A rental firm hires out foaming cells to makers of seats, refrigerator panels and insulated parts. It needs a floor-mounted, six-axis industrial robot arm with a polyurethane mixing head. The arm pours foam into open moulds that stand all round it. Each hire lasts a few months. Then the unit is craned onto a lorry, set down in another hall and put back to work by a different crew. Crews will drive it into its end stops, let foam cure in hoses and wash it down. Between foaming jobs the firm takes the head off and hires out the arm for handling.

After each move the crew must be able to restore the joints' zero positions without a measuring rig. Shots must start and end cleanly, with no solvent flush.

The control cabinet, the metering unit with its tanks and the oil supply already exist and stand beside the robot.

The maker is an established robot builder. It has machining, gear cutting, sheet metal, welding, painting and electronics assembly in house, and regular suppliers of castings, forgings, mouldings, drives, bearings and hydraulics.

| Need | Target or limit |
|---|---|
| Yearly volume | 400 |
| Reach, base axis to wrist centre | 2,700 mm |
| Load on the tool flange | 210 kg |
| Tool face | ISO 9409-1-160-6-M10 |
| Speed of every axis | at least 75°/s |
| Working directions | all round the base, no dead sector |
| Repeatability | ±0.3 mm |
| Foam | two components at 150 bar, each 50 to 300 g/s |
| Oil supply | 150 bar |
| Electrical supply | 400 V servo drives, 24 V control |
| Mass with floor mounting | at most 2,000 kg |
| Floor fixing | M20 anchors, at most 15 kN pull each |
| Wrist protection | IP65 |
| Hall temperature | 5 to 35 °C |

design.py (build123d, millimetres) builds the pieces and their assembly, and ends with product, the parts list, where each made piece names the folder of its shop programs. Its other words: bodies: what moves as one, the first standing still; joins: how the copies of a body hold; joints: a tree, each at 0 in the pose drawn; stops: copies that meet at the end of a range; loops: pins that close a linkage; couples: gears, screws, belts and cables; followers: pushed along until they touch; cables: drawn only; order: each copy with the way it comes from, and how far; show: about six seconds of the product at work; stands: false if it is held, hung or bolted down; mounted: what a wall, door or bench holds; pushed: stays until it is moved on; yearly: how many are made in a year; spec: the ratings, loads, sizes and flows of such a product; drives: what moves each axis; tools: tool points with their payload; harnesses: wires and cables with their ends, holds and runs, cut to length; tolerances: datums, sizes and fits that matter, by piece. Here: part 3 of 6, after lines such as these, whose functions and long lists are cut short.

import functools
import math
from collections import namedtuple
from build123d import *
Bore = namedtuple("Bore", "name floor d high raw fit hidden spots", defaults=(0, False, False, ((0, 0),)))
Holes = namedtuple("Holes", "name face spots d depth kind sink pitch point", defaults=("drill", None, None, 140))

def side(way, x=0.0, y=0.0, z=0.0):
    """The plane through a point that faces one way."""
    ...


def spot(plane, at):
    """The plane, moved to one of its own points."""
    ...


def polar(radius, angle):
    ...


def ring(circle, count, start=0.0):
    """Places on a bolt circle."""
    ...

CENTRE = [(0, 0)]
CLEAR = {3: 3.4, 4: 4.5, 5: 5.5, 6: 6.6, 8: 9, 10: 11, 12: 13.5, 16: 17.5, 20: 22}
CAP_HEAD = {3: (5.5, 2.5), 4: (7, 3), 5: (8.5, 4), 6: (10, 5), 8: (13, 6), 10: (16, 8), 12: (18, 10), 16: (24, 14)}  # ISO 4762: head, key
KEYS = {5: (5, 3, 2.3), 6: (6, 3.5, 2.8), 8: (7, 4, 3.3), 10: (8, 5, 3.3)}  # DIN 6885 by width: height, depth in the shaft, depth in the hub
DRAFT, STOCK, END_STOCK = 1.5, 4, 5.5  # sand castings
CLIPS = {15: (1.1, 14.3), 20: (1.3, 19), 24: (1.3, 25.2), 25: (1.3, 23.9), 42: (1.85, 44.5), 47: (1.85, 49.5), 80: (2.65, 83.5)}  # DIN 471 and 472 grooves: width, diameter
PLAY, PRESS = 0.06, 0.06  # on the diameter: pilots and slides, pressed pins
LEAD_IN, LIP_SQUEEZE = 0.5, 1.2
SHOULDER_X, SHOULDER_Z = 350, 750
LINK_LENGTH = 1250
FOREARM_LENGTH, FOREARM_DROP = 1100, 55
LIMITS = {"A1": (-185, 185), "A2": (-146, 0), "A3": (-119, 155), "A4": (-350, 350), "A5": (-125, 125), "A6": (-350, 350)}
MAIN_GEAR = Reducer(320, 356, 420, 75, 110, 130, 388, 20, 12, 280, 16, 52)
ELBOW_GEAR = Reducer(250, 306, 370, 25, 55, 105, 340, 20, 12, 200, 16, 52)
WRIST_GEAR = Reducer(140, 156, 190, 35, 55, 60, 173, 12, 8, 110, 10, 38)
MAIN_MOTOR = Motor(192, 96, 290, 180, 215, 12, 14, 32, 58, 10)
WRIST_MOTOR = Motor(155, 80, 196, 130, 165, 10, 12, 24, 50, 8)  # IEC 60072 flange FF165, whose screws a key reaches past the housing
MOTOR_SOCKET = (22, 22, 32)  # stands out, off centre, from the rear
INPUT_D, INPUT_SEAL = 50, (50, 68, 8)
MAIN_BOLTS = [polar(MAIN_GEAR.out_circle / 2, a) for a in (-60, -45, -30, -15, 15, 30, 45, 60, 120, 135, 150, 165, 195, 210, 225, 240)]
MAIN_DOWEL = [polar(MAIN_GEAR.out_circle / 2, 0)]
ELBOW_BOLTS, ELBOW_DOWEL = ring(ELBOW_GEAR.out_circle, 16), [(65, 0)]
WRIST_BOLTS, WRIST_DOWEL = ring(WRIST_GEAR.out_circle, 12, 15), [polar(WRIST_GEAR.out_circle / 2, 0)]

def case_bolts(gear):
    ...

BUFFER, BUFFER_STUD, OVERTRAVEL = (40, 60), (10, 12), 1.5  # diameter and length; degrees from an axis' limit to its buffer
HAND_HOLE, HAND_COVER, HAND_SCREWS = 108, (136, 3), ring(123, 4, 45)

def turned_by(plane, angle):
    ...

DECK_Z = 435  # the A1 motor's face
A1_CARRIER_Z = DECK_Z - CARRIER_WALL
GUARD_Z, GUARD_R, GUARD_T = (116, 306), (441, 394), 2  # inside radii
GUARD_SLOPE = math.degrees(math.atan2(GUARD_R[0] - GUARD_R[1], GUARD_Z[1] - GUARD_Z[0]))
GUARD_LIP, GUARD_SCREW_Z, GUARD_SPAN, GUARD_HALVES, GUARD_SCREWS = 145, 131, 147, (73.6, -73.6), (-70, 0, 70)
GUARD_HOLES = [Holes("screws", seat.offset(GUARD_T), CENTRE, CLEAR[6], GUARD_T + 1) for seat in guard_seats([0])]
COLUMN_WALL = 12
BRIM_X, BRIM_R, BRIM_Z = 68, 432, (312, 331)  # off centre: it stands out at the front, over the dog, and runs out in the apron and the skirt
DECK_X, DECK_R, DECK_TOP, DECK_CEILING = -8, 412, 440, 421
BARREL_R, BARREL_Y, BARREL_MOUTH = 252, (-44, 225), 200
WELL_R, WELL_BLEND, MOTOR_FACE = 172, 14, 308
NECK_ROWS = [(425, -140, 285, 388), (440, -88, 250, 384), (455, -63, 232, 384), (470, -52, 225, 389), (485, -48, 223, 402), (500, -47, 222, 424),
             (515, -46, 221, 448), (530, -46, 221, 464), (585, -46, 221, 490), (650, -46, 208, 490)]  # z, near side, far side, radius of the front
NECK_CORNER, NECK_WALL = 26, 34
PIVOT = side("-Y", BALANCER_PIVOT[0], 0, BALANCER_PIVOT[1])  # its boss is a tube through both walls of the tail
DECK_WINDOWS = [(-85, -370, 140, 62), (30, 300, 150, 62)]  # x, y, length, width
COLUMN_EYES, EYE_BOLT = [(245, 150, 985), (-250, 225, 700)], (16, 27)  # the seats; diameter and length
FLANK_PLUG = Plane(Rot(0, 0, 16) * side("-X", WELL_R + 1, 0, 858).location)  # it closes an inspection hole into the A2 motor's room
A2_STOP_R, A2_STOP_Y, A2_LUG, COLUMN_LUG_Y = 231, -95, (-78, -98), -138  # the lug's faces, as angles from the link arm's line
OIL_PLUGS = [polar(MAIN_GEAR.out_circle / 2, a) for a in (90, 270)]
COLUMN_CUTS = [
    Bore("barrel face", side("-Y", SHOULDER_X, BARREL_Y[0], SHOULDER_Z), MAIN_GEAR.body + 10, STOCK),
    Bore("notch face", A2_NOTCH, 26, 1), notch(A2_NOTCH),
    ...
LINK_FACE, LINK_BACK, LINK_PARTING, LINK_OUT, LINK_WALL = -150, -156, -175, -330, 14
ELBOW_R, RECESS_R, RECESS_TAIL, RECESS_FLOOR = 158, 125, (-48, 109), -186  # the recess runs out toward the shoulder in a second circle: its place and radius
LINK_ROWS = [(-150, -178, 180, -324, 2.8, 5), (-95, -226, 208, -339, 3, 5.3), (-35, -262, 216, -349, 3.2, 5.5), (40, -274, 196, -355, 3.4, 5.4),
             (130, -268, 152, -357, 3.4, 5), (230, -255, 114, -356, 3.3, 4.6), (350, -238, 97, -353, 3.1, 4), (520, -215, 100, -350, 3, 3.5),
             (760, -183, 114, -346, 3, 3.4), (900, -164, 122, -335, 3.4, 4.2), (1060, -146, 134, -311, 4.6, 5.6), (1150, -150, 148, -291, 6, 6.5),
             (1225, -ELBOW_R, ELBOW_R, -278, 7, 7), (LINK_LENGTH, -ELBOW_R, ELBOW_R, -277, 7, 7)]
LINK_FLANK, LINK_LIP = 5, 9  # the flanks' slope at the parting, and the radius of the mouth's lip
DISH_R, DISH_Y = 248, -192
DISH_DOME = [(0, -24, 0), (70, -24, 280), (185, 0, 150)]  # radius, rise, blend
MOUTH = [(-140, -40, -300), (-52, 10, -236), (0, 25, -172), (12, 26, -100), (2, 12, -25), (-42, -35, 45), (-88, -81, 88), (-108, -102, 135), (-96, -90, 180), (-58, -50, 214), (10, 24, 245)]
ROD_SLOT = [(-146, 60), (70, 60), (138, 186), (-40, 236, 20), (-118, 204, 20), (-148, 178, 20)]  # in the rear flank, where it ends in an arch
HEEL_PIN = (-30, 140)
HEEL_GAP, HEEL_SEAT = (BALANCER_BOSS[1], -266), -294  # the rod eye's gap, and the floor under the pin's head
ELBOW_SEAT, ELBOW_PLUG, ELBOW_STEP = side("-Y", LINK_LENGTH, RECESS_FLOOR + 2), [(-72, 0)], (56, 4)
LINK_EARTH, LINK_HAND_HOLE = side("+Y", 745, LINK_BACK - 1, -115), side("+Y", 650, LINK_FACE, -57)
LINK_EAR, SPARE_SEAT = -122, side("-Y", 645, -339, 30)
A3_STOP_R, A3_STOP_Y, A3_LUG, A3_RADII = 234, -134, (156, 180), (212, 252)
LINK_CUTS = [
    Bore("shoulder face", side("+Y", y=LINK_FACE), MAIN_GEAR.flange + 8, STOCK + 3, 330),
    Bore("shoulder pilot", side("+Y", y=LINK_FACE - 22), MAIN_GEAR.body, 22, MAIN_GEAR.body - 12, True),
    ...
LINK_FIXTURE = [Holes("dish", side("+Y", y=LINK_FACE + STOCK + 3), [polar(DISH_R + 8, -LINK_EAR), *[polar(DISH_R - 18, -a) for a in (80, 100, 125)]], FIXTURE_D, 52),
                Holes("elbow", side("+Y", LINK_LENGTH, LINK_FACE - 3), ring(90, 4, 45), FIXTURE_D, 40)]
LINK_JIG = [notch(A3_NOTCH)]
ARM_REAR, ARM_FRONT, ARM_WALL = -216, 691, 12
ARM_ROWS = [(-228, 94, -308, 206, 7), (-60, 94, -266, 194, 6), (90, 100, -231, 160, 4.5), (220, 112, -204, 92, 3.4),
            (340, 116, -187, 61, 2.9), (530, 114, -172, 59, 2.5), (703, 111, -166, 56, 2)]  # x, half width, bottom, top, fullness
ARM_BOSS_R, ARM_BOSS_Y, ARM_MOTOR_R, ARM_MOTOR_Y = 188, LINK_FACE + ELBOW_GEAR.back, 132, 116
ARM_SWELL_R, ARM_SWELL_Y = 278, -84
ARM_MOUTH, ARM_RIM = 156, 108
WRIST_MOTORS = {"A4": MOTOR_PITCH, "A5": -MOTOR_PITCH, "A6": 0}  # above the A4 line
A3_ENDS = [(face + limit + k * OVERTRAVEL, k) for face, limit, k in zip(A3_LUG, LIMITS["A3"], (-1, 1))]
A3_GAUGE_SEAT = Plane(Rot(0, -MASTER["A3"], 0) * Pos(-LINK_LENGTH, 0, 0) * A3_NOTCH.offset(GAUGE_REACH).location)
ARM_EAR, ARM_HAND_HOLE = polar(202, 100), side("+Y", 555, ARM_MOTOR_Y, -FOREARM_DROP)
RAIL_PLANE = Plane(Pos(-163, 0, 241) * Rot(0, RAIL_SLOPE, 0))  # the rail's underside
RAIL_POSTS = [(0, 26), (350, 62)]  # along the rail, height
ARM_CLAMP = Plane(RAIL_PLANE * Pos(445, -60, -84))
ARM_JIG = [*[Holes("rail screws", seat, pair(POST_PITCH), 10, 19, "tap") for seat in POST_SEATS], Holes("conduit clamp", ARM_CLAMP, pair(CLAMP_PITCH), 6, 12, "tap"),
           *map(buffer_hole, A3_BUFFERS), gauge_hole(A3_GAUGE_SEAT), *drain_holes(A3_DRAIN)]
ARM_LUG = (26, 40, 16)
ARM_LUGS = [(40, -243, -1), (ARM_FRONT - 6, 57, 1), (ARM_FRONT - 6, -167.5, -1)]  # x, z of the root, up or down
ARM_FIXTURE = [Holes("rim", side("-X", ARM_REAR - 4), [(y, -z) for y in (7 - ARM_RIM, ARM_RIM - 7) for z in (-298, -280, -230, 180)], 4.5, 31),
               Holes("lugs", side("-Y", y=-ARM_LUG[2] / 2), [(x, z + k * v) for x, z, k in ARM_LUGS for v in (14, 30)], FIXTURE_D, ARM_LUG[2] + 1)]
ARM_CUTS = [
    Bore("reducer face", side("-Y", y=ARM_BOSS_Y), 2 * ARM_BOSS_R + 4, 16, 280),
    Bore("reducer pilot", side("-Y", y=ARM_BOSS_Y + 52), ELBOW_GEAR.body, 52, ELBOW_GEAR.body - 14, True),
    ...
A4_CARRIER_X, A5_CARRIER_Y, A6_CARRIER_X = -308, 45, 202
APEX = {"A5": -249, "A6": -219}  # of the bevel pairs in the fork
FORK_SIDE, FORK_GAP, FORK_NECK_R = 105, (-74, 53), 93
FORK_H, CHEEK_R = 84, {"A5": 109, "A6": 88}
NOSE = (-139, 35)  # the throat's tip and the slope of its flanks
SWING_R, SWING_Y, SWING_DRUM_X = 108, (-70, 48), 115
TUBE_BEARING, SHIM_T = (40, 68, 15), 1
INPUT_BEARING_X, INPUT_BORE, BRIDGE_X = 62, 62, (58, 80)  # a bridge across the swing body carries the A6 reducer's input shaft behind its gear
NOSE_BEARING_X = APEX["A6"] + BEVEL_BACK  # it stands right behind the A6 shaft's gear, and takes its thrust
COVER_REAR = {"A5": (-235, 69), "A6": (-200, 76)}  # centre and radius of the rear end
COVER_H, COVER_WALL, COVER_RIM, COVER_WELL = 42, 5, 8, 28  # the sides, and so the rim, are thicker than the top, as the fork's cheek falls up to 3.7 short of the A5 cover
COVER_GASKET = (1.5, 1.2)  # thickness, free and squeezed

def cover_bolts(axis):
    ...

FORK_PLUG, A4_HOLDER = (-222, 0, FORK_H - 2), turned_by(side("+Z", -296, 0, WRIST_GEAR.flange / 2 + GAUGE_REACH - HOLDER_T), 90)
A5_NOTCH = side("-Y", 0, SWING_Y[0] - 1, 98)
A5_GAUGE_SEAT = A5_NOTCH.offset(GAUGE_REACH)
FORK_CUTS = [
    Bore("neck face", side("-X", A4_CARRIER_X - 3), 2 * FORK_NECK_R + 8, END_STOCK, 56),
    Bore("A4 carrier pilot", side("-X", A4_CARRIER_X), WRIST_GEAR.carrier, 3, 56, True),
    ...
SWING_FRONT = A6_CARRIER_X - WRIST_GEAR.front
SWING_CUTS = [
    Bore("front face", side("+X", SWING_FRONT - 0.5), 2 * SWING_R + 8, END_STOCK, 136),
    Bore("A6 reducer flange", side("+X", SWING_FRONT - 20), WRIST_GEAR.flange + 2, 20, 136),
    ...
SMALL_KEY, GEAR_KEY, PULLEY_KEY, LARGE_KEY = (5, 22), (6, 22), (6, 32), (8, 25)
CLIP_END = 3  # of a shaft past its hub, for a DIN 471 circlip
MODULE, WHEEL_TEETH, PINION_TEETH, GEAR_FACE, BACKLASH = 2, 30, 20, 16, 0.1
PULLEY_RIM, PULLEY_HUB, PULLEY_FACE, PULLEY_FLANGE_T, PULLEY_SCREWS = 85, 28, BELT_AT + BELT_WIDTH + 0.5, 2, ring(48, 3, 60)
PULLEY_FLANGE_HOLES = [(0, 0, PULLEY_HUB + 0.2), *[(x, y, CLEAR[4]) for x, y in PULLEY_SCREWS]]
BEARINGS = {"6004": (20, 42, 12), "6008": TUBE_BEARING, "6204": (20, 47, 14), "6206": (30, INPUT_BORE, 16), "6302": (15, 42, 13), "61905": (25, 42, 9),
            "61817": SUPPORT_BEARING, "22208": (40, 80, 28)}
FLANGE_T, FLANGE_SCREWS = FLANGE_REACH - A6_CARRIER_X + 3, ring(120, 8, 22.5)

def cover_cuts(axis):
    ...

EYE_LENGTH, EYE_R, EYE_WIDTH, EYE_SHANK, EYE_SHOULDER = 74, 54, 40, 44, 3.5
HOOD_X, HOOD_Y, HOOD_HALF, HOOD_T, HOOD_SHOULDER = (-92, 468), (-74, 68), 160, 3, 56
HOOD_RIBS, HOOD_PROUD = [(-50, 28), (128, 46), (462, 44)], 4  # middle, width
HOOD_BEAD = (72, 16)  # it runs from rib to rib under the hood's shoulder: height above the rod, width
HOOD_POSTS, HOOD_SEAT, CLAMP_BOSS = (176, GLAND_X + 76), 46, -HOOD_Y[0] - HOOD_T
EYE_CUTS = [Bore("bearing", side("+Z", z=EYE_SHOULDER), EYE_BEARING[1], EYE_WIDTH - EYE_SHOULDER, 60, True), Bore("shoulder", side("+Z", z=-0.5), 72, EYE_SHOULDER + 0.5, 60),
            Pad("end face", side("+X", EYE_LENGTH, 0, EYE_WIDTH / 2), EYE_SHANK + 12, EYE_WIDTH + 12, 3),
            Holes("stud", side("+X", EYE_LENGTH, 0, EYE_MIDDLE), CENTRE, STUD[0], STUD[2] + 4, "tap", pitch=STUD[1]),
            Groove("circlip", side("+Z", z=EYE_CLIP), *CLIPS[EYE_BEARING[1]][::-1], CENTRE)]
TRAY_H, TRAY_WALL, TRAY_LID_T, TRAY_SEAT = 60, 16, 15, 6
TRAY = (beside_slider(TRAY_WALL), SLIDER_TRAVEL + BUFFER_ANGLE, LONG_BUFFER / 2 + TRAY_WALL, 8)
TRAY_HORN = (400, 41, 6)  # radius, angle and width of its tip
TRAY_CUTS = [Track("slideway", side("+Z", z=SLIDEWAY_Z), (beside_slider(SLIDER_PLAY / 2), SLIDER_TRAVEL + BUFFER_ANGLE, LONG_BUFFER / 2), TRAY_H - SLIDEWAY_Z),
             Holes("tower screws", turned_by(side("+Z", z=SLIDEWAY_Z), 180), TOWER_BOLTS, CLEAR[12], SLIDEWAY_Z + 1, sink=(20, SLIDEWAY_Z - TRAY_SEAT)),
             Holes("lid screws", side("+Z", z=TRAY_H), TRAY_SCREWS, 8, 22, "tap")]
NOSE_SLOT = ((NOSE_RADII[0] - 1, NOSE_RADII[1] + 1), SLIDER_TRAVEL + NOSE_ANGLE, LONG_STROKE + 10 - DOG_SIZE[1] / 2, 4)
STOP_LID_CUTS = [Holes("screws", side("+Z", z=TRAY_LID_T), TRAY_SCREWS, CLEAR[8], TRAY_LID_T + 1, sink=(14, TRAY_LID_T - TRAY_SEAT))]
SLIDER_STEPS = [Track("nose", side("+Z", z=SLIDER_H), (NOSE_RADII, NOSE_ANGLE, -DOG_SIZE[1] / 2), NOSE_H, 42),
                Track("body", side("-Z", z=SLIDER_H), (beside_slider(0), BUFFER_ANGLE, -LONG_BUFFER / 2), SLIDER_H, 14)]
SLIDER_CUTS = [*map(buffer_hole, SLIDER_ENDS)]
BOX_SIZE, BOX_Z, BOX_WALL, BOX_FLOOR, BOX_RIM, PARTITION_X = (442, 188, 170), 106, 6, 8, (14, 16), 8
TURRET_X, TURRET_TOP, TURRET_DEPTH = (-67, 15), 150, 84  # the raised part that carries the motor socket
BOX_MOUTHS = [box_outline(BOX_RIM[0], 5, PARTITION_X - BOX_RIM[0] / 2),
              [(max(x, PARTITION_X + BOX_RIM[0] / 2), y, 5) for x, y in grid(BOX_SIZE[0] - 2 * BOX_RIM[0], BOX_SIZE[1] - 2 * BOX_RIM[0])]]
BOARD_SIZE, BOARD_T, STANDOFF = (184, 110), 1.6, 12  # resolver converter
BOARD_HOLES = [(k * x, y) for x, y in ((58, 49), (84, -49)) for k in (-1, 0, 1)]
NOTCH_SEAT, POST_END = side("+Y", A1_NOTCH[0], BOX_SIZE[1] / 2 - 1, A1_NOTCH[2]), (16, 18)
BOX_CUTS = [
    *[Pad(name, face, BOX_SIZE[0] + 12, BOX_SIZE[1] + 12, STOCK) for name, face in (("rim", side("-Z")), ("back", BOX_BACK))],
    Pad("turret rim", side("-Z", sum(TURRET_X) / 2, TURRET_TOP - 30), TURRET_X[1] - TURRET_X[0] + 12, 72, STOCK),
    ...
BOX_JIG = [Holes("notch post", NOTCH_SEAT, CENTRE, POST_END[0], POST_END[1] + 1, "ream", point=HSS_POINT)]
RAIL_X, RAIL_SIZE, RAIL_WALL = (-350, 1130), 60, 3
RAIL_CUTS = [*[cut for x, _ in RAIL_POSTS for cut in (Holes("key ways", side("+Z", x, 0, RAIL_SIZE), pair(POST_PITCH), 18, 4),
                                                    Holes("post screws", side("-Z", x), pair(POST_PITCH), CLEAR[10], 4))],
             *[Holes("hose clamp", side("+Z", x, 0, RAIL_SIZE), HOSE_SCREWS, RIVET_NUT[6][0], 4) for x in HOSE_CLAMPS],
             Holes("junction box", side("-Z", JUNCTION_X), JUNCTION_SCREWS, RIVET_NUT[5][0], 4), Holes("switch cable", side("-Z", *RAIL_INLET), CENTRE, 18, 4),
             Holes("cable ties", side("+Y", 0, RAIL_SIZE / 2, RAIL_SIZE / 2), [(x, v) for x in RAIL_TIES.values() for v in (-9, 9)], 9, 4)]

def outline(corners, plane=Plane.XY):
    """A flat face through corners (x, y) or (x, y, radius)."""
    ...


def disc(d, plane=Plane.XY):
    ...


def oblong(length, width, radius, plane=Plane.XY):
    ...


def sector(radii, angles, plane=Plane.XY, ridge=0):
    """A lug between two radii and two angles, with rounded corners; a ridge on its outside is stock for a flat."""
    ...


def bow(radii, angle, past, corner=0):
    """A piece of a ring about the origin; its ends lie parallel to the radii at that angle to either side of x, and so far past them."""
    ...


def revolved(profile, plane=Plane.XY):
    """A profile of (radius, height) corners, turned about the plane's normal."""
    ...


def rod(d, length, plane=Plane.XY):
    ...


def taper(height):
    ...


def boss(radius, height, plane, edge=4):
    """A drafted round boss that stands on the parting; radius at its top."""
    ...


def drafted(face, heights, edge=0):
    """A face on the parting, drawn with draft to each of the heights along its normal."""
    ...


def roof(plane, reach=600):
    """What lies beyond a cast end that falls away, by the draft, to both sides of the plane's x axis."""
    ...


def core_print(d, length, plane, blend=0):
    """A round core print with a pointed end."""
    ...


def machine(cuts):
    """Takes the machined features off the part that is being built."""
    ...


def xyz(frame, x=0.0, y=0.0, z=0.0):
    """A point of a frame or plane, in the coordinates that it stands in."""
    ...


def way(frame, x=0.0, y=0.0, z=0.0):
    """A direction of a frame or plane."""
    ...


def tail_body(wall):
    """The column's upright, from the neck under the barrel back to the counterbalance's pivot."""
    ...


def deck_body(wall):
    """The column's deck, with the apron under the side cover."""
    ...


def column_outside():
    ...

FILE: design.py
@functools.cache
def column_core():
    """The room under the deck, the A1 motor's well, the hollow of tail and barrel, and the windows between them."""
    barrel, bore = side("+Y", SHOULDER_X, 0, SHOULDER_Z), BARREL_R - COLUMN_WALL - 4
    low, hub = BRIM_Z[0], MAIN_GEAR.carrier / 2 + 14
    _, near, far, waist = NECK_ROWS[3]
    with BuildPart() as neck:
        add(rod(2 * (waist - NECK_WALL - 4), 200, turned_by(side("+Z", DECK_X, 0, DECK_TOP + 2), 180)))
        extrude(oblong(300, far - near - 2 * NECK_WALL, 0, side("+Z", 250, (near + far) / 2)), 1000, mode=Mode.INTERSECT)
        fillet(neck.edges(), 16)
    with BuildPart() as under:
        add(deck_body(COLUMN_WALL))
        add(revolved([(0, low - 150), (DECK_R - 8, low - 50), (DECK_R - 8, low - 4), (DECK_R - 30, low + 8), (0, low + 8)], side("+Z", DECK_X)))
        add(revolved([(0, A1_CARRIER_Z - 4), (hub, A1_CARRIER_Z - 4, 5), (hub + 12, DECK_TOP), (0, DECK_TOP)]), mode=Mode.SUBTRACT)
        for x, y, length, width in DECK_WINDOWS:
            extrude(oblong(length, width, 28, side("+Z", x, y, DECK_CEILING - 30)), 52)
        add(roof(side("+Z", z=DECK_TOP + 1.6)), mode=Mode.SUBTRACT)
    with BuildPart() as part:
        add(tail_body(COLUMN_WALL))
        split(bisect_by=side("-X", 150))
        add(neck.part)
        add(rod(2 * BARREL_R - 4, 400, barrel.offset(-100)), mode=Mode.SUBTRACT)
        add(revolved([(0, STOCK), (bore, STOCK, 14), (bore - 3, BARREL_Y[1] - 16, 14), (BARREL_MOUTH, BARREL_Y[1] - 16),
                      (BARREL_MOUTH - 3, BARREL_Y[1] + 90), (0, BARREL_Y[1] + 90)], barrel))
        add(rod(2 * (WELL_R + COLUMN_WALL), 1100), mode=Mode.SUBTRACT)
        add(rod(50, 64, side("-Z", *COLUMN_EYES[0]).offset(-18)), mode=Mode.SUBTRACT)
        extrude(oblong(200, 200, 20, spot(PIVOT, (-44, 44))), 250, both=True, mode=Mode.SUBTRACT)
        add(revolved([(0, -190), (34, -190), (40, 0), (34, 50), (32, 125, 10), (15, 148), (14, 260), (0, 260)], PIVOT))
        add([core_print(2 * WELL_R, 560, side("+Z", z=DECK_Z + STOCK), WELL_BLEND), rod(50, 10, FLANK_PLUG)])
        extrude(oblong(120, 76, 36, side("+Y", 0, WELL_R - 30, DECK_Z + MAIN_MOTOR.length - MOTOR_SOCKET[2])), 140, taper=DRAFT)
        extrude(oblong(80, 70, 24, side("+Z", -300, 45, DECK_CEILING - 10)), 50)
        extrude(oblong(70, 110, 24, side("+Z", 266, 100, DECK_CEILING - 10)), 150)
        add(under.part)
    return part.part


def make_rotating_column():
    with BuildPart() as part:
        add(column_outside())
        add(column_core(), mode=Mode.SUBTRACT)
        machine(COLUMN_CUTS)
    return part.part


def even_rows(rows, steps):
    """Rows at even steps of x, on curves that pass through the given ones and don't overshoot them."""
    rates = [[(v - u) / (b[0] - a[0]) for u, v in zip(a, b)] for a, b in zip(rows, rows[1:])]
    slopes = [rates[0], *([2 * p * q / (p + q) if p * q > 0 else 0 for p, q in zip(a, b)] for a, b in zip(rates, rates[1:])), rates[-1]]
    for i in range(steps + 1):
        x = rows[0][0] + (rows[-1][0] - rows[0][0]) * i / steps
        k = max(j for j in range(len(rates)) if rows[j][0] <= x)
        step = rows[k + 1][0] - rows[k][0]
        t = (x - rows[k][0]) / step
        yield [x] + [(1 - t) ** 2 * ((1 + 2 * t) * a + t * step * p) + t * t * ((3 - 2 * t) * b + (t - 1) * step * q)
                     for a, b, p, q in zip(rows[k], rows[k + 1], slopes[k], slopes[k + 1])][1:]


def link_section(x, front, rear, crown, *fullness, wall=0):
    """A flat back with round edges, and a vault that rises from the parting on both sides to the crown."""
    half, high = (rear - front) / 2 - wall, LINK_PARTING - crown - wall
    edge, lean = LINK_BACK - LINK_PARTING - wall, math.tan(math.radians(LINK_FLANK))
    turns = [(*polar(1, 7.5 * k), fullness[k < 12]) for k in range(25)]
    unit = [(c * r, s * r) for c, s, n in turns for r in [(abs(c) ** n + abs(s) ** n) ** (-1 / n)]]
    vault = Edge.make_spline([Vector(-high * s, (half - lean * high * s) * c) for c, s in unit], parameters=list(range(25)))
    with BuildSketch(side("+X", x, LINK_PARTING, (front + rear) / 2)) as sketch:
        with BuildLine():
            add(vault)
            for k in (-1, 1):
                Bezier((0, k * half), (edge, k * (half - taper(edge))), (edge, k * (half - edge)))
            Line((edge, half - edge), (edge, edge - half))
        make_face()
    return sketch.sketch.face()


def link_body(wall):
    """The vaulted beam from the shoulder to A3; with a wall, the room inside it."""
    return Solid.make_loft([link_section(*row, wall=wall).outer_wire() for row in even_rows(LINK_ROWS, 28)])


def mouth_section(y, column):
    with BuildSketch(side("-Y", y=y)) as sketch:
        with BuildLine():
            lip = Spline([(row[column], row[2]) for row in MOUTH])
            Polyline(lip @ 1, (-300, MOUTH[-1][2]), (-300, MOUTH[0][2]), lip @ 0)
        make_face()
    return sketch.sketch.face()


def dish_profile(y, share=1):
    return [(share * radius, y + rise, blend) for radius, rise, blend in DISH_DOME]


@functools.cache
def link_outside():
    """The beam with its round elbow and arched mouth, on the domed dish that closes the A2 reducer."""
    top = LINK_FACE + STOCK + 3
    beam, head = link_body(0), link_section(*LINK_ROWS[-1]).split(Plane.XY)
    mouth = [mouth_section(DISH_Y, 0), mouth_section(min(row[3] for row in LINK_ROWS) - 3, 1)]
    with BuildPart() as part:
        add(beam)
        revolve(head, Axis((LINK_LENGTH, 0, 0), (0, 1, 0)), 180)
        loft(mouth, ruled=True, mode=Mode.SUBTRACT)
        fillet(part.edges().filter_by_position(Axis.X, -DISH_R, DISH_R).sort_by(Axis.Y)[0], LINK_LIP)
        add(revolved([*dish_profile(DISH_Y), (DISH_R - 1, DISH_Y, 12), (DISH_R, LINK_PARTING), (DISH_R - 1, top), (0, top)], side("+Y")))
        add(boss(ELBOW_R - 20, top - LINK_PARTING, side("+Y", LINK_LENGTH, LINK_PARTING), 2))
        add(boss(55, top - LINK_FACE + 3, side("-Y", LINK_LENGTH, top), 2), mode=Mode.SUBTRACT)
        add(revolved([(0, STOCK), (38, STOCK, 2), (40, 70), (0, 70)], side("-Y", HEEL_PIN[0], HEEL_SEAT, HEEL_PIN[1])), mode=Mode.SUBTRACT)
        parting = side("-Y", y=LINK_PARTING)
        add(drafted(outline([(DISH_R - 25, -40), (DISH_R + 26, -12, 8), (DISH_R + 26, 12, 8), (DISH_R - 25, 40)], turned_by(parting, LINK_EAR)), (16, -18)))
        add(drafted(sector((215, DISH_R - 0.5), A2_LUG[::-1], parting), (LINK_PARTING - A2_STOP_Y - 22,), 2))
        add(drafted(sector(A3_RADII, A3_LUG, side("-Y", LINK_LENGTH, LINK_BACK - 6), STOCK), (LINK_BACK - A3_STOP_Y - 24,), 2))
        add(boss(HAND_COVER[0] / 2 + 2, 10 + STOCK, LINK_HAND_HOLE.offset(-10), 2))
    return part.part


@functools.cache
def link_core():
    """The cable way from the mouth to the elbow recess, and the slot for the counterbalance's rod; a second core hollows the dish."""
    room, seat = link_body(LINK_WALL), MAIN_GEAR.body / 2 - STOCK
    floor, head = (cheek_outline(RECESS_R + wall, RECESS_TAIL[0], RECESS_TAIL[1] + wall / 2, side("-Y", LINK_LENGTH, y)) for wall, y in ((0, RECESS_FLOOR), (36, LINK_BACK)))
    with BuildPart() as slot:
        extrude(outline(ROD_SLOT, side("-Y", y=DISH_Y + 5)), DISH_Y + 5 - HEEL_GAP[1], taper=DRAFT)
        fillet(slot.faces().sort_by(Axis.Y)[0].edges().sort_by(Axis.X)[-1], 50)
    with BuildPart() as recess:
        extrude(floor, 180, taper=DRAFT)
        fillet(recess.faces().sort_by(Axis.Y)[-1].edges(), 6)
    with BuildPart() as part:
        add(room)
        add(roof(Plane((LINK_ROWS[0][0] + 8, LINK_BACK, 0), (0, 0, 1), (-1, 0, 0))), mode=Mode.SUBTRACT)
        add(slot.part)
        add(revolved([*dish_profile(DISH_Y), (DISH_R + 10, DISH_Y), (DISH_R + 70, LINK_BACK), (0, LINK_BACK)], side("+Y")), mode=Mode.SUBTRACT)
        extrude(head, 300, mode=Mode.SUBTRACT)
        add(boss(34, DISH_Y + 5 - HEEL_GAP[0], side("-Y", HEEL_PIN[0], DISH_Y + 5, HEEL_PIN[1])), mode=Mode.SUBTRACT)
        add(boss(50, HEEL_GAP[1] - LINK_OUT + 20, side("+Y", HEEL_PIN[0], LINK_OUT - 20, HEEL_PIN[1])), mode=Mode.SUBTRACT)
        add(recess.part)
        extrude(oblong(92, 150, 36, side("+X", LINK_LENGTH - 220, RECESS_FLOOR - 52, -10)), 150)
        add(boss(*ELBOW_STEP, side("-Y", LINK_LENGTH, RECESS_FLOOR), 2), mode=Mode.SUBTRACT)
        add(boss(HAND_HOLE / 2 - 1, 70, LINK_HAND_HOLE.offset(-30), 0))
        add(revolved([*dish_profile(LINK_FACE - 24, 0.82), (seat, LINK_FACE - 24, 2), (seat - 3, LINK_FACE + 60), (0, LINK_FACE + 60)], side("+Y")))
    return part.part


def make_link_arm():
    with BuildPart() as part:
        add(link_outside())
        add(link_core(), mode=Mode.SUBTRACT)
        machine(LINK_FIXTURE + LINK_CUTS + LINK_JIG)
    return part.part


def arm_section(x, half, low, high, fullness):
    """A section of the forearm: fullness 2 is an ellipse, 7 nearly square."""
    turns = [polar(1, 7.5 * k) for k in range(48)]
    reach = [(abs(c) ** fullness + abs(s) ** fullness) ** (-1 / fullness) for c, s in turns]
    points = [Vector(x, half * c * r, (low + high) / 2 + ((high - low) / 2 - taper(half * c * r)) * s * r) for (c, s), r in zip(turns, reach)]
    return Wire([Edge.make_spline(points[12:37], parameters=list(range(25))), Edge.make_spline(points[36:] + points[:13], parameters=list(range(25)))])


def arm_body(wall):
    return Solid.make_loft([arm_section(x, half - wall, low + wall, high - wall, fullness) for x, half, low, high, fullness in even_rows(ARM_ROWS, 16)])


@functools.cache
def forearm_outside():
    near, seat = STOCK - ARM_BOSS_Y, ELBOW_GEAR.body / 2 - STOCK
    with BuildPart() as part:
        add(arm_body(0))
        add(drafted(oblong(50, 520, 8, side("-Y", ARM_REAR - 2, 0, -51)), (ARM_RIM, -ARM_RIM), 4))
        for x, z, k in ARM_LUGS:
            add(drafted(oblong(ARM_LUG[0], ARM_LUG[1] + 12, 5, side("-Y", x, 0, z + k * (ARM_LUG[1] / 2 - 6))), (ARM_LUG[2] / 2, -ARM_LUG[2] / 2)))
        add(roof(Plane((ARM_REAR - END_STOCK, 0, 0), (0, 0, 1), (-1, 0, 0))), mode=Mode.SUBTRACT)
        add(roof(Plane((ARM_FRONT + END_STOCK, 0, 0), (0, 0, 1), (1, 0, 0))), mode=Mode.SUBTRACT)
        add(revolved([(0, -40), (ARM_BOSS_R - 10, -40, 20), (ARM_BOSS_R + 1, 0), (ARM_BOSS_R - 2, near), (0, near)], side("-Y")))
        add(boss(ARM_MOTOR_R, ARM_MOTOR_Y + STOCK, side("+Y")))
        add([boss(14, near, spot(side("-Y"), ARM_EAR)), boss(HAND_COVER[0] / 2 + 2, 50 + STOCK, ARM_HAND_HOLE.offset(-50))])
        face = BUFFER[1] - taper(A3_STOP_Y)
        block = [(*xyz(Rot(0, 0, angle), A3_STOP_R + u * k, k * face)[:2], 8) for angle, k in A3_ENDS for u in (-26, 26)]
        add(drafted(outline(block, side("-Y")), (-LINK_BACK - 3,), 2))
        add(drafted(oblong(36, 20, 7, Plane(A3_GAUGE_SEAT * Pos(0, A3_STOP_Y, -2) * Rot(-90, 0, 0))), (14 - A3_STOP_Y, -20), 2))
        for pad, length in [(RAIL_PLANE * Pos(x, 0, -high), 72) for x, high in RAIL_POSTS] + [(ARM_CLAMP * Pos(0, 60), 102)]:
            add(drafted(oblong(length, 70, 8, Plane(pad * Pos(0, 0, -30) * Rot(90, 0, 0))), (80, -50), 4))
        add(revolved([(0, near - 58), (seat - 2, near - 58, 2), (seat, near + 20), (0, near + 20)], side("-Y")), mode=Mode.SUBTRACT)
    return part.part


@functools.cache
def forearm_core():
    """The room for the three wrist shafts, round the reducer's cup and the A3 pinion's oil-tight tunnel."""
    with BuildPart() as part:
        add(arm_body(ARM_WALL))
        extrude(oblong(400, 800, 0, side("+X", ARM_REAR + 32)), ARM_FRONT - ARM_REAR - 76, mode=Mode.INTERSECT)
        add(revolved([(0, -130), (ARM_SWELL_R, -106), (ARM_BOSS_R + ARM_WALL, ARM_SWELL_Y, 40), (ARM_BOSS_R - 3, ARM_SWELL_Y),
                      (ARM_BOSS_R - 4, -55, 10), (ARM_BOSS_R - 26, -30, 10), (30, -30, 6), (30, 26), (40, 34),
                      (42, ARM_MOTOR_Y - 36, 6), (ARM_MOTOR_R - 6, ARM_MOTOR_Y - 36, 6), (ARM_MOTOR_R, 130), (0, 130)], side("+Y")), mode=Mode.SUBTRACT)
        extrude(sector((ARM_BOSS_R - 12, ARM_SWELL_R), (-15, 27), side("-Y", y=ARM_SWELL_Y)), 40, mode=Mode.SUBTRACT)  # a thicker wall under the buffers' block
        add([boss(18, 160, side("+Y"), 0), boss(20, 84, side("-Y"), 0), boss(HAND_HOLE / 2 - 1, 100, ARM_HAND_HOLE.offset(-60), 0)])
        add(core_print(ARM_MOUTH - 10, 200, side("+X", ARM_FRONT - 70, 0, -FOREARM_DROP)))
        add([core_print(WRIST_MOTOR.pilot - 8, 110, side("-X", ARM_REAR + 40, 0, z - FOREARM_DROP)) for z in WRIST_MOTORS.values()])
    return part.part


def make_forearm():
    with BuildPart() as part:
        add(forearm_outside())
        add(forearm_core(), mode=Mode.SUBTRACT)
        machine(ARM_FIXTURE + ARM_CUTS + ARM_JIG)
    return part.part


def cheek_outline(front, rear_x, rear, plane):
    """Two circles on the x axis and their tangents."""
    angle = math.degrees(math.acos((front - rear) / rear_x))
    (a, b), (c, d) = polar(front, angle), polar(rear, angle)
    with BuildSketch() as sketch:
        with BuildLine():
            ThreePointArc((a, -b), (front, 0), (a, b))
            Line((a, b), (rear_x + c, d))
            ThreePointArc((rear_x + c, d), (rear_x - rear, 0), (rear_x + c, -d))
            Line((rear_x + c, -d), (a, -b))
        make_face()
    return plane * sketch.face()


def swing_drum(gap, front, plane):
    return revolved([(0, SWING_DRUM_X - 9 - gap), (SWING_R + gap, SWING_DRUM_X + 9 - gap, 14 + gap), (SWING_R + gap, front), (0, front)], plane)


@functools.cache
def fork_outside():
    """The neck, the bevel gear case and the two cheeks; the throat's nose and scallops let A5 swing 125 degrees."""
    rear, wide = A4_CARRIER_X - 3 - END_STOCK, FORK_SIDE + END_STOCK
    with BuildPart() as throat:
        tip, slope = NOSE
        back = tip - 130 * math.tan(math.radians(slope))
        extrude(outline([(tip + 4, 0, 25), (back, 130), (140, 130), (140, -130), (back, -130)], Plane.XZ), 120, both=True)
        (near, far), lean = FORK_GAP, taper(130)
        extrude(outline([(near, 0), (near - lean, -130), (far + lean, -130), (far, 0), (far + lean, 130), (near - lean, 130)], Plane.YZ), 400, both=True, mode=Mode.INTERSECT)
    with BuildPart() as part:
        extrude(cheek_outline(CHEEK_R["A6"], -260, FORK_H, Plane.XZ), wide + 2, both=True)
        extrude(cheek_outline(CHEEK_R["A5"], -170, FORK_H - 10, side("+Y", y=20)), wide)
        plan = [(rear + 9, -60), (rear + 36, -wide, 30), (130, -wide), (130, wide), (rear + 9, wide, 8)]
        add(drafted(outline(plan), (120, -120)), mode=Mode.INTERSECT)
        add(revolved([(0, rear), (118, rear), (128, rear + 70), (146, -150), (175, 0), (175, 140), (0, 140)], side("+X")), mode=Mode.INTERSECT)
        add(revolved([(0, rear - 1), (FORK_NECK_R, rear - 1), (FORK_NECK_R, rear + 30, 60), (FORK_H - 4, -205), (0, -205)], side("+X")))
        add(drafted(oblong(32, 28, 5, A4_HOLDER.offset(-16)), (16 + STOCK,), 2))
        add(drafted(oblong(28, 16, 4, side("+Z", 0, A5_GAUGE_SEAT.origin.Y + 3.5, CHEEK_R["A6"] - 8)), (29,), 2))
        add(roof(side("-X", rear)), mode=Mode.SUBTRACT)
        add(throat.part, mode=Mode.SUBTRACT)
        add([swing_drum(1.5, 300, Plane(Rot(0, limit, 0) * side("+X").location)) for limit in LIMITS["A5"]], mode=Mode.SUBTRACT)
    return part.part


@functools.cache
def fork_core():
    """The oil chamber of the two bevel pairs, and the cheeks' eyes."""
    tip, slope = NOSE[0] - 10, math.tan(math.radians(NOSE[1]))
    high = FORK_H - 14
    with BuildPart() as part:
        extrude(outline([(A4_CARRIER_X + 25, -high, 12), (tip - high * slope, -high, 12), (tip, 0, 20), (tip - high * slope, high, 12),
                         (A4_CARRIER_X + 25, high, 12)], Plane.XZ), 76, both=True)
        fillet([e for f in part.faces().filter_by(Plane.XZ) for e in f.edges()], 8)
        add(boss(29, 40, side("-X", NOSE_BEARING_X + 39)), mode=Mode.SUBTRACT)
        add([core_print(TUBE_BEARING[1] - 2 * STOCK, 90, side("-X", A4_CARRIER_X + 30)), rod(28, 14, side("+X", NOSE_BEARING_X - 4))])
        add([core_print(52, 100, side("+Y", APEX["A5"], 60)), core_print(52, 100, side("-Y", APEX["A6"], -60))])
        add([core_print(146, 150, side("+Y")), core_print(94, 150, side("-Y")), revolved([(0, 0), (73, 0), (47, 30), (0, 30)], side("-Y"))])
    return part.part


def make_wrist_fork():
    with BuildPart() as part:
        add(fork_outside())
        add(fork_core(), mode=Mode.SUBTRACT)
        machine(FORK_CUTS)
    return part.part


@functools.cache
def swing_outside():
    """A barrel about A5 that runs into the drum of the A6 reducer; x points to the tool flange."""
    front = SWING_FRONT - 0.5 + END_STOCK
    with BuildPart() as part:
        add(swing_drum(0, front + 1, side("+X")))
        barrel = cheek_outline(SWING_R - 3, -front - 40, SWING_R - 12, Plane((0, 0, 0), (-1, 0, 0), (0, -1, 0)))
        add(drafted(barrel, (-SWING_Y[0] - 3, 3 - SWING_Y[1]), 24))
        add(revolved([(0, -120), (135, -120), (135, 60), (SWING_R, SWING_DRUM_X + 22), (SWING_R, front + 1), (0, front + 1)], side("+X")), mode=Mode.INTERSECT)
        add(roof(Plane((front, 0, 0), (0, 0, 1), (1, 0, 0))), mode=Mode.SUBTRACT)
        add([boss(79, SWING_Y[1] + STOCK, side("+Y"), 2), boss(50, STOCK - SWING_Y[0], side("-Y"), 2)])
        add(boss(7, STOCK - A5_NOTCH.origin.Y, A5_NOTCH.offset(A5_NOTCH.origin.Y), 1))
    return part.part


@functools.cache
def swing_core():
    with BuildPart() as part:
        extrude(outline([(-93, -93, 85), (60, -88, 100), (140, -40), (140, 40), (60, 88, 100), (-93, 93, 85)], side("-Y", y=22)), 72)
        fillet([e for f in part.faces().filter_by(Plane.XZ) for e in f.edges()], 12)
        extrude(oblong(BRIDGE_X[1] - BRIDGE_X[0], INPUT_BORE + 22, 6, side("+Y", sum(BRIDGE_X) / 2)), 60, both=True, mode=Mode.SUBTRACT)
        add([core_print(140, 110, side("+X", SWING_DRUM_X + 16)), rod(INPUT_BORE - 2 * STOCK, SWING_DRUM_X, side("+X")), rod(INPUT_BORE + 5, 55, side("+X", BRIDGE_X[1]))])
        add([boss(38, 90, side("+Y"), 0), boss(25, 110, side("-Y"), 0)])
    return part.part


def make_swing_body():
    with BuildPart() as part:
        add(swing_outside())
        add(swing_core(), mode=Mode.SUBTRACT)
        machine(SWING_CUTS)
    return part.part


def box_casting():
    """A tub with two rooms, a turret for the motor socket, a rim that stands inward, and a boss for the notch post."""
    (length, width, deep), parting = BOX_SIZE, side("+Z", z=-STOCK)
    turret = lambda wall, radius: oblong(TURRET_X[1] - TURRET_X[0] - 2 * wall, TURRET_TOP - 2 * wall, radius, spot(parting, (sum(TURRET_X) / 2, TURRET_TOP / 2)))
    with BuildPart() as outside:
        add([drafted(oblong(length, width, 14, parting), (deep + 2 * STOCK,), 6), drafted(turret(0, 14), (TURRET_DEPTH + STOCK,), 10)])
    with BuildPart() as rooms:
        add(drafted(oblong(length - 2 * BOX_WALL, width - 2 * BOX_WALL, 12, parting), (deep + STOCK - BOX_FLOOR,), 4))
        add(drafted(turret(BOX_FLOOR, 9), (TURRET_DEPTH + STOCK - BOX_FLOOR,), 4))
        split(bisect_by=side("+Z", z=BOX_RIM[1]))
        extrude(oblong(BOX_WALL, 2 * TURRET_TOP, 0, side("+Z", PARTITION_X)), deep, mode=Mode.SUBTRACT)
        add(boss(14, 28, Plane(NOTCH_SEAT * Rot(180, 0, 0))), mode=Mode.SUBTRACT)
        for mouth in BOX_MOUTHS:
            add(drafted(outline(mouth, parting), (BOX_RIM[1] + 2 * STOCK, -60)))
    return outside.part, rooms.part


def make_connector_box():
    outside, rooms = box_casting()
    with BuildPart() as part:
        add(outside)
        add(rooms, mode=Mode.SUBTRACT)
        machine(BOX_CUTS + BOX_JIG)
    return part.part


def belt_cover_casting(axis):
    """A tray with a boss for each screw; its joint face lies on z = 0."""
    front, (x, rear), parting = CHEEK_R[axis], COVER_REAR[axis], side("+Z", z=-2)
    with BuildPart() as outside:
        add(drafted(cheek_outline(front, x, rear, parting), (COVER_H + 2,), 13))
        add([boss(8, COVER_WELL, side("-Z", u, v, COVER_H), 2) for u, v in cover_bolts(axis)], mode=Mode.SUBTRACT)
    post = [(0, 0), (6, 0), (6.5, COVER_H - COVER_WELL - 6), (13, COVER_H - COVER_WELL - 1, 4), (13.5, COVER_H), (0, COVER_H)]
    with BuildPart() as room:
        add(drafted(cheek_outline(front - COVER_RIM, x, rear - COVER_RIM, parting), (COVER_H + 2 - COVER_WALL, -25), 8))
        add([revolved(post, spot(parting, at)) for at in cover_bolts(axis)], mode=Mode.SUBTRACT)
    return outside.part, room.part


def make_belt_cover(axis):
    outside, room = belt_cover_casting(axis)
    with BuildPart() as part:
        add(outside)
        add(room, mode=Mode.SUBTRACT)
        machine(cover_cuts(axis))
    return part.part


def make_cover_gasket(axis):
    """It seals under a belt cover's rim and round each of its screws."""
    front, (x, rear), t = CHEEK_R[axis], COVER_REAR[axis], COVER_GASKET[0]
    with BuildPart() as part:
        extrude(cheek_outline(front - 1, x, rear - 1, Plane.XY), t)
        extrude(cheek_outline(front - COVER_RIM, x, rear - COVER_RIM, Plane.XY), t, mode=Mode.SUBTRACT)
        add([rod(10, t, side("+Z", *at)) for at in cover_bolts(axis)])
        add([rod(CLEAR[5], t, side("+Z", *at)) for at in cover_bolts(axis)], mode=Mode.SUBTRACT)
    return part.part


# ================================================================ turned, milled, cut and formed pieces
def stepped(steps, inward):
    """The (radius, z) corners of a row of diameters, each edge with its lead-in."""
    corners, start, lead = [], 0, -LEAD_IN if inward else LEAD_IN
    for k, (d, end) in enumerate(steps):
        edges = [d > 0 and (not 0 <= j < len(steps) or (d - steps[j][0]) * lead > 0.6) for j in (k - 1, k + 1)]
        corners += [(d / 2 - lead, start), (d / 2, start + LEAD_IN)] if edges[0] else [(d / 2, start)]
        corners += [(d / 2, end - LEAD_IN), (d / 2 - lead, end)] if edges[1] else [(d / 2, end)]
        start = end
    return corners


def tube(inside, outside, start, end):
    return revolved([(inside / 2, start), (outside / 2, start), (outside / 2, end), (inside / 2, end)])


def keyway(bore, width, start, end):
    """A DIN 6885 keyway in a hub, on its +x side."""
    return Solid.make_box(bore / 2 + KEYS[width][2], width, end - start, side("+Z", 0, -width / 2, start))


def make_turned(piece, key=None):
    """Shafts, pins, sleeves, rings and pistons: the profile, its grooves, then holes and keyways."""
    length = piece.outside[-1][1]
    with BuildPart() as part:
        revolve(outline(stepped(piece.outside, False) + stepped(piece.inside or [(0, length)], True)[::-1], Plane.XZ), Axis.Z)
        for z, width, d in piece.grooves:
            add(tube(d, 400, z, z + width), mode=Mode.SUBTRACT)
        for z, width, d in piece.recesses:
            add(rod(d, width, side("+Z", z=z)), mode=Mode.SUBTRACT)
        if key:
            add(keyway(piece.inside[0][0], key[0], 0, length), mode=Mode.SUBTRACT)
        machine(piece.cuts)
    return part.part


def flank(teeth):
    """Radii and half angles along an involute tooth of 20 degrees, from root to tip."""
    pitch = MODULE * teeth / 2
    base, root = pitch * math.cos(math.radians(20)), pitch - 1.25 * MODULE
    involute = lambda r: math.sqrt((r / base) ** 2 - 1) - math.acos(base / r)
    half = (math.pi * MODULE / 2 - BACKLASH) / (2 * pitch) + involute(pitch)
    radii = [max(base, root) + (pitch + 1.2 * MODULE - max(base, root)) * k / 4 for k in range(5)]
    return [(root, half)] * (root < base) + [(r, half - involute(r)) for r in radii]


def make_spur_gear(blank, teeth, key=None):
    walls = [[Vector(*polar(r, 180 / teeth + k * (180 / teeth - math.degrees(a)))) for r, a in flank(teeth)] for k in (-1, 1)]
    with BuildPart() as part:
        add(make_turned(blank, key))
        with BuildSketch(mode=Mode.PRIVATE) as gap:
            with BuildLine():
                for wall in walls:
                    Spline(*wall[1:])
                Polyline(walls[0][1], walls[0][0], walls[1][0], walls[1][1])
                Line(walls[0][-1], walls[1][-1])
            make_face()
        extrude([Rot(0, 0, 360 * k / teeth) * gap.face() for k in range(teeth)], blank.outside[0][1], dir=(0, 0, 1), mode=Mode.SUBTRACT)
    return part.part


def make_block(piece):
    """Manifold, clamps, posts and the bodies of the mixing head: a squared block with its bores and drillings."""
    with BuildPart() as part:
        with Locations(piece.low):
            Box(*(Vector(piece.high) - Vector(piece.low)), align=Align.MIN)
        machine(piece.cuts)
    return part.part


def flange_frame(start, end, corners):
    """A flange's edge as a frame (x along it, y into the sheet), its length and its flat corners."""
    along = Vector(end) - Vector(start)
    corners = corners if isinstance(corners, list) else [(along.length, corners, 3), (0, corners, 3)]
    return Plane(Vector(start), along, (0, 0, 1)).location, along.length, [(0, 0), (along.length, 0), *corners]


def opening(size):
    if isinstance(size, list):
        return outline(size)
    return (disc if len(size) == 3 else oblong)(*size[2:], side("+Z", *size[:2]))


def make_sheet(piece):
    """Plates and bent covers; the inside radius of each bend is one thickness."""
    t = piece.t
    with BuildPart() as part:
        extrude(outline(piece.corners), t)
        for size in piece.openings:
            extrude(opening(size), t, mode=Mode.SUBTRACT)
        for flange in piece.flanges:
            frame, length, corners = flange_frame(*flange)
            revolve(frame * outline([(0, 0), (length, 0), (length, t), (0, t)], Plane.XZ), Axis(xyz(frame, 0, 0, 2 * t), way(frame, -1)), 90)
            extrude(frame * outline(corners, side("-Y", 0, -t, 2 * t)), t)
        machine(piece.cuts)
    return part.part


def tray_outline():
    """A horn reaches in behind the guard and leads the A1 loop past the tray's end"""
    (inner, outer), angle, past, corner = TRAY
    horn, reach, tip = TRAY_HORN
    heel, root, toe = (polar(r, angle + math.degrees(math.asin(past / r))) for r in (outer, horn, inner))
    with BuildSketch() as sketch:
        with BuildLine():
            Polyline(heel, root, polar(horn, reach), polar(horn - tip, reach), toe)
            for r, (x, y) in ((outer, heel), (inner, toe)):
                ThreePointArc((x, -y), (r, 0), (x, y))
            Line((heel[0], -heel[1]), (toe[0], -toe[1]))
        make_face()
        fillet(sketch.vertices().sort_by(Axis.Y)[:-2], corner)
        fillet(sketch.vertices().sort_by(Axis.Y)[-2:], 3)
    return sketch.sketch.face()

def make_stop_tray():
    with BuildPart() as part:
        extrude(tray_outline(), TRAY_H, (0, 0, 1))
        machine(TRAY_CUTS)
    return part.part


def make_stop_lid():
    with BuildPart() as part:
        extrude(bow(*TRAY), TRAY_LID_T)
        extrude(bow(*NOSE_SLOT), TRAY_LID_T, mode=Mode.SUBTRACT)
        machine(STOP_LID_CUTS)
    return part.part


def make_stop_slider():
    """A curved block with one nose, which stands up through the lid into the dog's way."""
    with BuildPart() as part:
        for step in SLIDER_STEPS:
            extrude(step.floor * bow(*step.sizes), step.high)
        machine(SLIDER_CUTS)
    return part.part


def make_base_guard():
    """One half of the cone round the A1 cable loop, which is open toward the connector box."""
    (out, rise), inside = polar(GUARD_T, GUARD_SLOPE), list(zip(GUARD_R, GUARD_Z))
    with BuildPart() as part:
        revolve(outline(inside + [(r + out, z + rise) for r, z in inside[::-1]], Plane.XZ.rotated((0, 0, -GUARD_SPAN / 2))), Axis.Z, GUARD_SPAN)
        machine(GUARD_HOLES)
    return part.part


def hood_form(wall, past):
    """The hood's inside, grown by the wall; z points out of its face."""
    depth, rim = HOOD_Y[1] - HOOD_Y[0] - HOOD_T, side("+Z", z=-past)
    lean = past * math.tan(math.radians(3))
    with BuildPart() as part:
        for start, end, proud in [(HOOD_X[0], HOOD_X[1] + 110, 0)] + [(x - w / 2, x + w / 2, HOOD_PROUD) for x, w in HOOD_RIBS]:
            half, top = HOOD_HALF - HOOD_T + wall + proud, depth + wall + proud
            crown = half - top * math.tan(math.radians(3))
            section = [(half + lean, -past), (crown, top, HOOD_SHOULDER + wall + proud), (-crown, top, HOOD_SHOULDER + wall + proud), (-half - lean, -past)]
            with BuildPart() as band:
                extrude(outline(section, side("+X", start - 50)), end - start + 100)
                extrude(oblong(end - start + 2 * (wall + lean + 4), 500, 0, spot(rim, ((start + end) / 2, 0))), top + past + 5, taper=3, mode=Mode.INTERSECT)
                ends = [f for f in band.faces() if abs(f.normal_at().X) > 0.9]
                fillet([e for f in ends for e in f.edges() if e.center().Z > 1 - past], (3 if proud else 14) + wall)
        (start, _), _, (end, _) = HOOD_RIBS
        bead = oblong(end - start, HOOD_BEAD[1] + 2 * wall, 0, side("+Z", (start + end) / 2, HOOD_BEAD[0], depth - 10))
        add(drafted(bead, (10 + wall + HOOD_PROUD,), 3 + wall))
    return part.part


HOOD_HOLES = [Holes("screws", side("+Z", z=HOOD_Y[1] - HOOD_Y[0] + HOOD_PROUD), [(x, 0) for x in HOOD_POSTS], CLEAR[8], 9)]


def make_balancer_hood():
    with BuildPart() as part:
        add(hood_form(HOOD_T, 0))
        add(hood_form(0, 5), mode=Mode.SUBTRACT)
        split(bisect_by=side("-X", HOOD_X[1]))
        machine(HOOD_HOLES)
    return part.part


def make_hose_rail():
    with BuildPart() as part:
        with BuildSketch(side("+X", RAIL_X[0], 0, RAIL_SIZE / 2)):
            RectangleRounded(RAIL_SIZE, RAIL_SIZE, 2 * RAIL_WALL)
            RectangleRounded(RAIL_SIZE - 2 * RAIL_WALL, RAIL_SIZE - 2 * RAIL_WALL, RAIL_WALL, mode=Mode.SUBTRACT)
        extrude(amount=RAIL_X[1] - RAIL_X[0])
        machine(RAIL_CUTS)
    return part.part


def make_hand_hole_cover():
    with BuildPart() as part:
        with BuildSketch():
            Circle(HAND_COVER[0] / 2)
            with Locations(*HAND_SCREWS):
                Circle(CLEAR[5] / 2, mode=Mode.SUBTRACT)
        extrude(amount=HAND_COVER[1])
    return part.part


def eye_outline(stock=0):
    """A ring, and the tangents from it to the shank's end."""
    end, half = EYE_LENGTH, EYE_SHANK / 2
    u, v = polar(EYE_R, math.degrees(math.atan2(half, end) + math.acos(EYE_R / math.hypot(end, half))))
    end, half = end + stock, half - stock * u / v
    with BuildSketch() as sketch:
        with BuildLine():
            ThreePointArc((u, v), (-EYE_R, 0), (u, -v))
            Polyline((u, -v), (end, -half), (end, half), (u, v))
        make_face()
    return sketch.face()


def make_rod_eye():
    """x runs along the rod from the pin. The bearing sits between a shoulder and a circlip."""
    face = eye_outline()
    with BuildPart() as part:
        extrude(face, EYE_WIDTH)
        machine(EYE_CUTS)
    return part.part


def make_pulley_flange():
    with BuildPart() as part:
        with BuildSketch():
            Circle(PULLEY_RIM / 2)
            add([opening(hole) for hole in PULLEY_FLANGE_HOLES], mode=Mode.SUBTRACT)
        extrude(amount=PULLEY_FLANGE_T)
    return part.part


def make_resolver_board():
    with BuildPart() as part:
        with BuildSketch():
            Rectangle(*BOARD_SIZE)
            with Locations(*BOARD_HOLES):
                Circle(1.6, mode=Mode.SUBTRACT)
        extrude(amount=BOARD_T)
    return part.part


# ================================================================ bought units, to their catalogue sizes
def make_reducer_case(gear):
    """The pin ring with its flange; the carrier's face is z = 0."""
    body, mid = (gear.body - PLAY) / 2, gear.carrier / 2
    with BuildPart() as part:
        add(revolved([(mid + 0.02, -5), (body, -5), (body, -gear.front), (gear.flange / 2, -gear.front), (gear.flange / 2, -gear.back), (body, -gear.back),
                      (body, 1 - gear.length), (body - 1, -gear.length), (mid + 0.02, -gear.length), (mid + 0.02, 12 - gear.length), (mid + 4, 12 - gear.length),
                      (mid + 4, -17), (mid + 0.02, -17)]))
        if gear is MAIN_GEAR:  # the end cap, whose holes let the oil through to the sump behind it
            cap = side("-Z", z=-gear.length)
            add(revolved([(0, 0.3), (mid + 1, 0.3), (mid + 1, 0), (mid + 6, 0), (mid + 6, 1.8), (0, 1.8)], cap))
            add([rod(20, 2, spot(cap, at)) for at in ring(gear.out_circle, 4)], mode=Mode.SUBTRACT)
        machine([Holes("screws", side("+Z", z=-gear.front), case_bolts(gear), CLEAR[gear.case_screw], gear.back - gear.front + 1)])
    return part.part


MAIN_CARRIER = [Holes("screws", side("+Z"), MAIN_BOLTS, 16, 28, "tap"), Holes("dowel", side("+Z"), MAIN_DOWEL, 10, 12, "ream"),
                Bore("sleeve", side("+Z", z=-32), MAIN_GEAR.centre, 32), Bore("pinion", side("+Z", z=-131), 32.2, 100),
                Holes("oil ports", side("+Z"), OIL_PLUGS, 12, MAIN_GEAR.length + 1)]
ELBOW_CARRIER = [Holes("screws", side("+Z"), ELBOW_BOLTS, 16, 28, "tap"), Holes("dowel", side("+Z"), ELBOW_DOWEL, 10, 12, "ream"),
                 Bore("pinion", side("-Z", z=-19.8), 32.2, 86), Holes("oil port", side("+Z"), ELBOW_PLUG, 12, ELBOW_GEAR.length + 1)]
WRIST_CENTRE = [Bore("input", side("+Z", z=-61), 36.06, 61), Bore("eccentrics", side("+Z", z=-40.05), 44.06, 19.6)]
WRIST_CARRIER = [*WRIST_CENTRE, Holes("screws", side("-Z", z=-WRIST_GEAR.length), WRIST_BOLTS, CLEAR[10], 61, sink=(17, 11)),
                 Holes("dowel", side("+Z"), WRIST_DOWEL, 10, 12, "ream")]
FLANGE_CARRIER = [*WRIST_CENTRE, Holes("screws", side("+Z"), FLANGE_SCREWS, 10, 18, "tap")]


def make_reducer_carrier(gear, cuts):
    """The output carrier, with the cranks, discs and main bearings that it holds."""
    mid = (gear.carrier - PLAY) / 2
    with BuildPart() as part:
        add(revolved([(0, 0), (mid - 1, 0), (mid, -1), (mid, -17.05), (mid + 3.9, -17.05), (mid + 3.9, 12.05 - gear.length), (mid, 12.05 - gear.length),
                      (mid, -gear.length), (0, -gear.length)]))
        machine(cuts)
    return part.part


SHAFT_CENTRE = [Holes("DIN 332 centre", side("-Z", z=-MAIN_MOTOR.shaft_length), CENTRE, 12, 28, "tap")]
PINION_SEAT = -MAIN_MOTOR.shaft_length - 14


def make_input_gear(reach):
    """A main reducer's pinion, keyed and screwed on the motor's shaft; z = 0 is the motor's face."""
    with BuildPart() as part:
        add(revolved([(0, -reach), (16, -reach), (16, -70), (INPUT_D / 2, -70), (INPUT_D / 2, -9), (INPUT_D / 2 - 1, -8), (0, -8)]))
        add([rod(MAIN_MOTOR.shaft, 51, side("+Z", z=-MAIN_MOTOR.shaft_length)), keyway(MAIN_MOTOR.shaft, MAIN_MOTOR.key, -MAIN_MOTOR.shaft_length, 0)], mode=Mode.SUBTRACT)
        machine([Holes("centre screw", side("-Z", z=-reach), CENTRE, CLEAR[12], reach, sink=(19, reach + PINION_SEAT))])
    return part.part


def fitted_key(d, z, key=SMALL_KEY):
    """Where a key lies in a shaft along z."""
    return Plane((d / 2 - KEYS[key[0]][1], 0, z), (0, 0, 1), (1, 0, 0)).location


def key_solid(key):
    return Solid.extrude(oblong(key[1], key[0], key[0] / 2 - 0.01), (0, 0, KEYS[key[0]][0]))


def make_key(key):
    with BuildPart() as part:
        add(key_solid(key))
    return part.part


def make_wrist_input(steps, key, bore=0, grooved=False):
    """A wrist reducer's eccentric shaft, with its keyed end; z runs from the carrier's face to that end."""
    (d, length), seat = steps[-1], steps[-2][1]
    end = length - CLIP_END * grooved
    with BuildPart() as part:
        add(revolved([(bore / 2, 6), (steps[0][0] / 2, 6), *stepped(steps, False)[2:], (bore / 2, length)]))
        add([tube(30, 44, 20, 40), fitted_key(d, (seat + end) / 2, key) * key_solid(key)])
        if grooved:
            add(tube(CLIPS[d][1], 2 * d, end, end + CLIPS[d][0]), mode=Mode.SUBTRACT)
    return part.part


def motor_stations(motor):
    """Where stator, brake and resolver begin and end."""
    return [(round(a * motor.length), round(b * motor.length)) for a, b in ((0.14, 0.6), (0.66, 0.8), (0.86, 0.95))]


def make_motor_case(motor):
    """Flange, eight-sided housing, end shield and the two M23 sockets; z = 0 is the flange's face."""
    half, flat = motor.size / 2, motor.corner * math.sqrt(2) - motor.size / 2
    section = [(i * u, j * v) for i, j in ((1, 1), (-1, 1), (-1, -1), (1, -1)) for u, v in [(half, flat), (flat, half)][::i * j]]
    out, off, back = MOTOR_SOCKET
    with BuildPart() as part:
        extrude(oblong(motor.size, motor.size, 0.17 * motor.size), motor.flange)
        extrude(outline([(0.98 * u, 0.98 * v) for u, v in section]), motor.length)
        for start, end in ((motor.flange, 0.16 * motor.length), (0.62 * motor.length, 0.8 * motor.length), (0.81 * motor.length, motor.length - 3)):
            extrude(outline(section, side("+Z", z=start)), end - start)
        add([rod(motor.pilot - PLAY, 4, side("-Z")), revolved([(0, 0), (45, 0), (44, 5), (18, 5), (17, 24, 4), (0, 24)], side("+Z", z=motor.length))])
        add([rod(26, out + 4, side("+X", half - 4, y, motor.length - back)) for y in (-off, off)])
        add([rod(motor.shaft + 0.1, motor.length - 2, side("+Z", z=-5)), *[rod(0.8 * motor.size, b - a, side("+Z", z=a)) for a, b in motor_stations(motor)]], mode=Mode.SUBTRACT)
        add([rod(CAP_HEAD[motor.screw][0] + 3, motor.length, side("+Z", x, y, motor.flange)) for x, y in ring(motor.circle, 4, 45)], mode=Mode.SUBTRACT)
        machine([Holes("screws", side("+Z", z=motor.flange), ring(motor.circle, 4, 45), CLEAR[motor.screw], motor.flange + 1)])
    return part.part


def make_motor_rotor(motor):
    start, end = motor_stations(motor)[0]
    key = (motor.key, motor.shaft_length - 18)
    with BuildPart() as part:
        add(rod(motor.shaft, motor.shaft_length + motor.length - 8, side("+Z", z=-motor.shaft_length)))
        add(rod(0.5 * motor.size - 1.5, end - start - 0.4, side("+Z", z=start + 0.2)))
        add(fitted_key(motor.shaft, -motor.shaft_length / 2 - 5, key) * key_solid(key))
        machine(SHAFT_CENTRE if motor is MAIN_MOTOR else [])
    return part.part


def make_motor_ring(motor, station):
    """The wound stator (0), the spring-applied brake (1) or the resolver (2)."""
    return make_ring(motor.shaft + 1 if station else 0.5 * motor.size, 0.8 * motor.size, *motor_stations(motor)[station][::-1])


def make_ring(inside, outside, end, start=0):
    with BuildPart() as part:
        add(tube(inside, outside, start, end))
    return part.part


def make_bearing_ring(size, outer):
    d, outside, width = BEARINGS[size]
    race, lip = d / 2 + 0.16 * (outside - d), 0.05 * outer
    track = [(race + lip, 0.3 * width - lip), (race + 0.8 + lip, 0.3 * width - lip), (race + 0.8 + lip, 0.7 * width + lip), (race + lip, 0.7 * width + lip)]
    rim = (d + outside) / 2 - race
    face = [(rim, 0), (rim, 0.6), (race + lip, 0.6)] if outer else [(race, 0)]  # cage or seal, drawn with the outer ring, stand back from the faces
    track = face + track + [(r, width - z) for r, z in face[::-1]]
    r, edge = (outside / 2, -0.5) if outer else (d / 2, 0.5)
    with BuildPart() as part:
        add(revolved(track + [(r + edge, width), (r, width - 0.5), (r, 0.5), (r + edge, 0)]))
    return part.part


def make_lip_seal(d, outside, width):
    with BuildPart() as part:
        add(revolved([(d / 2 + 1, 0), (outside / 2, 0), (outside / 2, width), (outside / 2 - 1.2, width), (outside / 2 - 1.2, 2), (d / 2 + 2, 2),
                      (d / 2 + 1.5, width - 1), (d / 2, width - 1), (d / 2, width - 2.5)]))
    return part.part


def make_u_cup(inside, outside, width):
    """Its two lips, toward +z, are drawn into what they seal against."""
    a, b, lip = inside / 2, outside / 2, LIP_SQUEEZE / 3
    with BuildPart() as part:
        add(revolved([(a, 0), (b, 0), (b, width / 2), (b + lip, width), (b - 1.2, width), ((a + b) / 2, width / 2), (a + 1.2, width), (a - lip, width), (a, width / 2)]))
    return part.part


def make_o_ring(d, cord):
    with BuildPart() as part:
        Torus((d + cord) / 2, cord / 2)
    return part.part


def make_circlip(inside, outside, t):
    with BuildPart() as part:
        add(tube(inside, outside, 0, t))
        extrude(outline([(0, 0), (outside, -0.25 * outside), (outside, 0.25 * outside)]), t, mode=Mode.SUBTRACT)
    return part.part
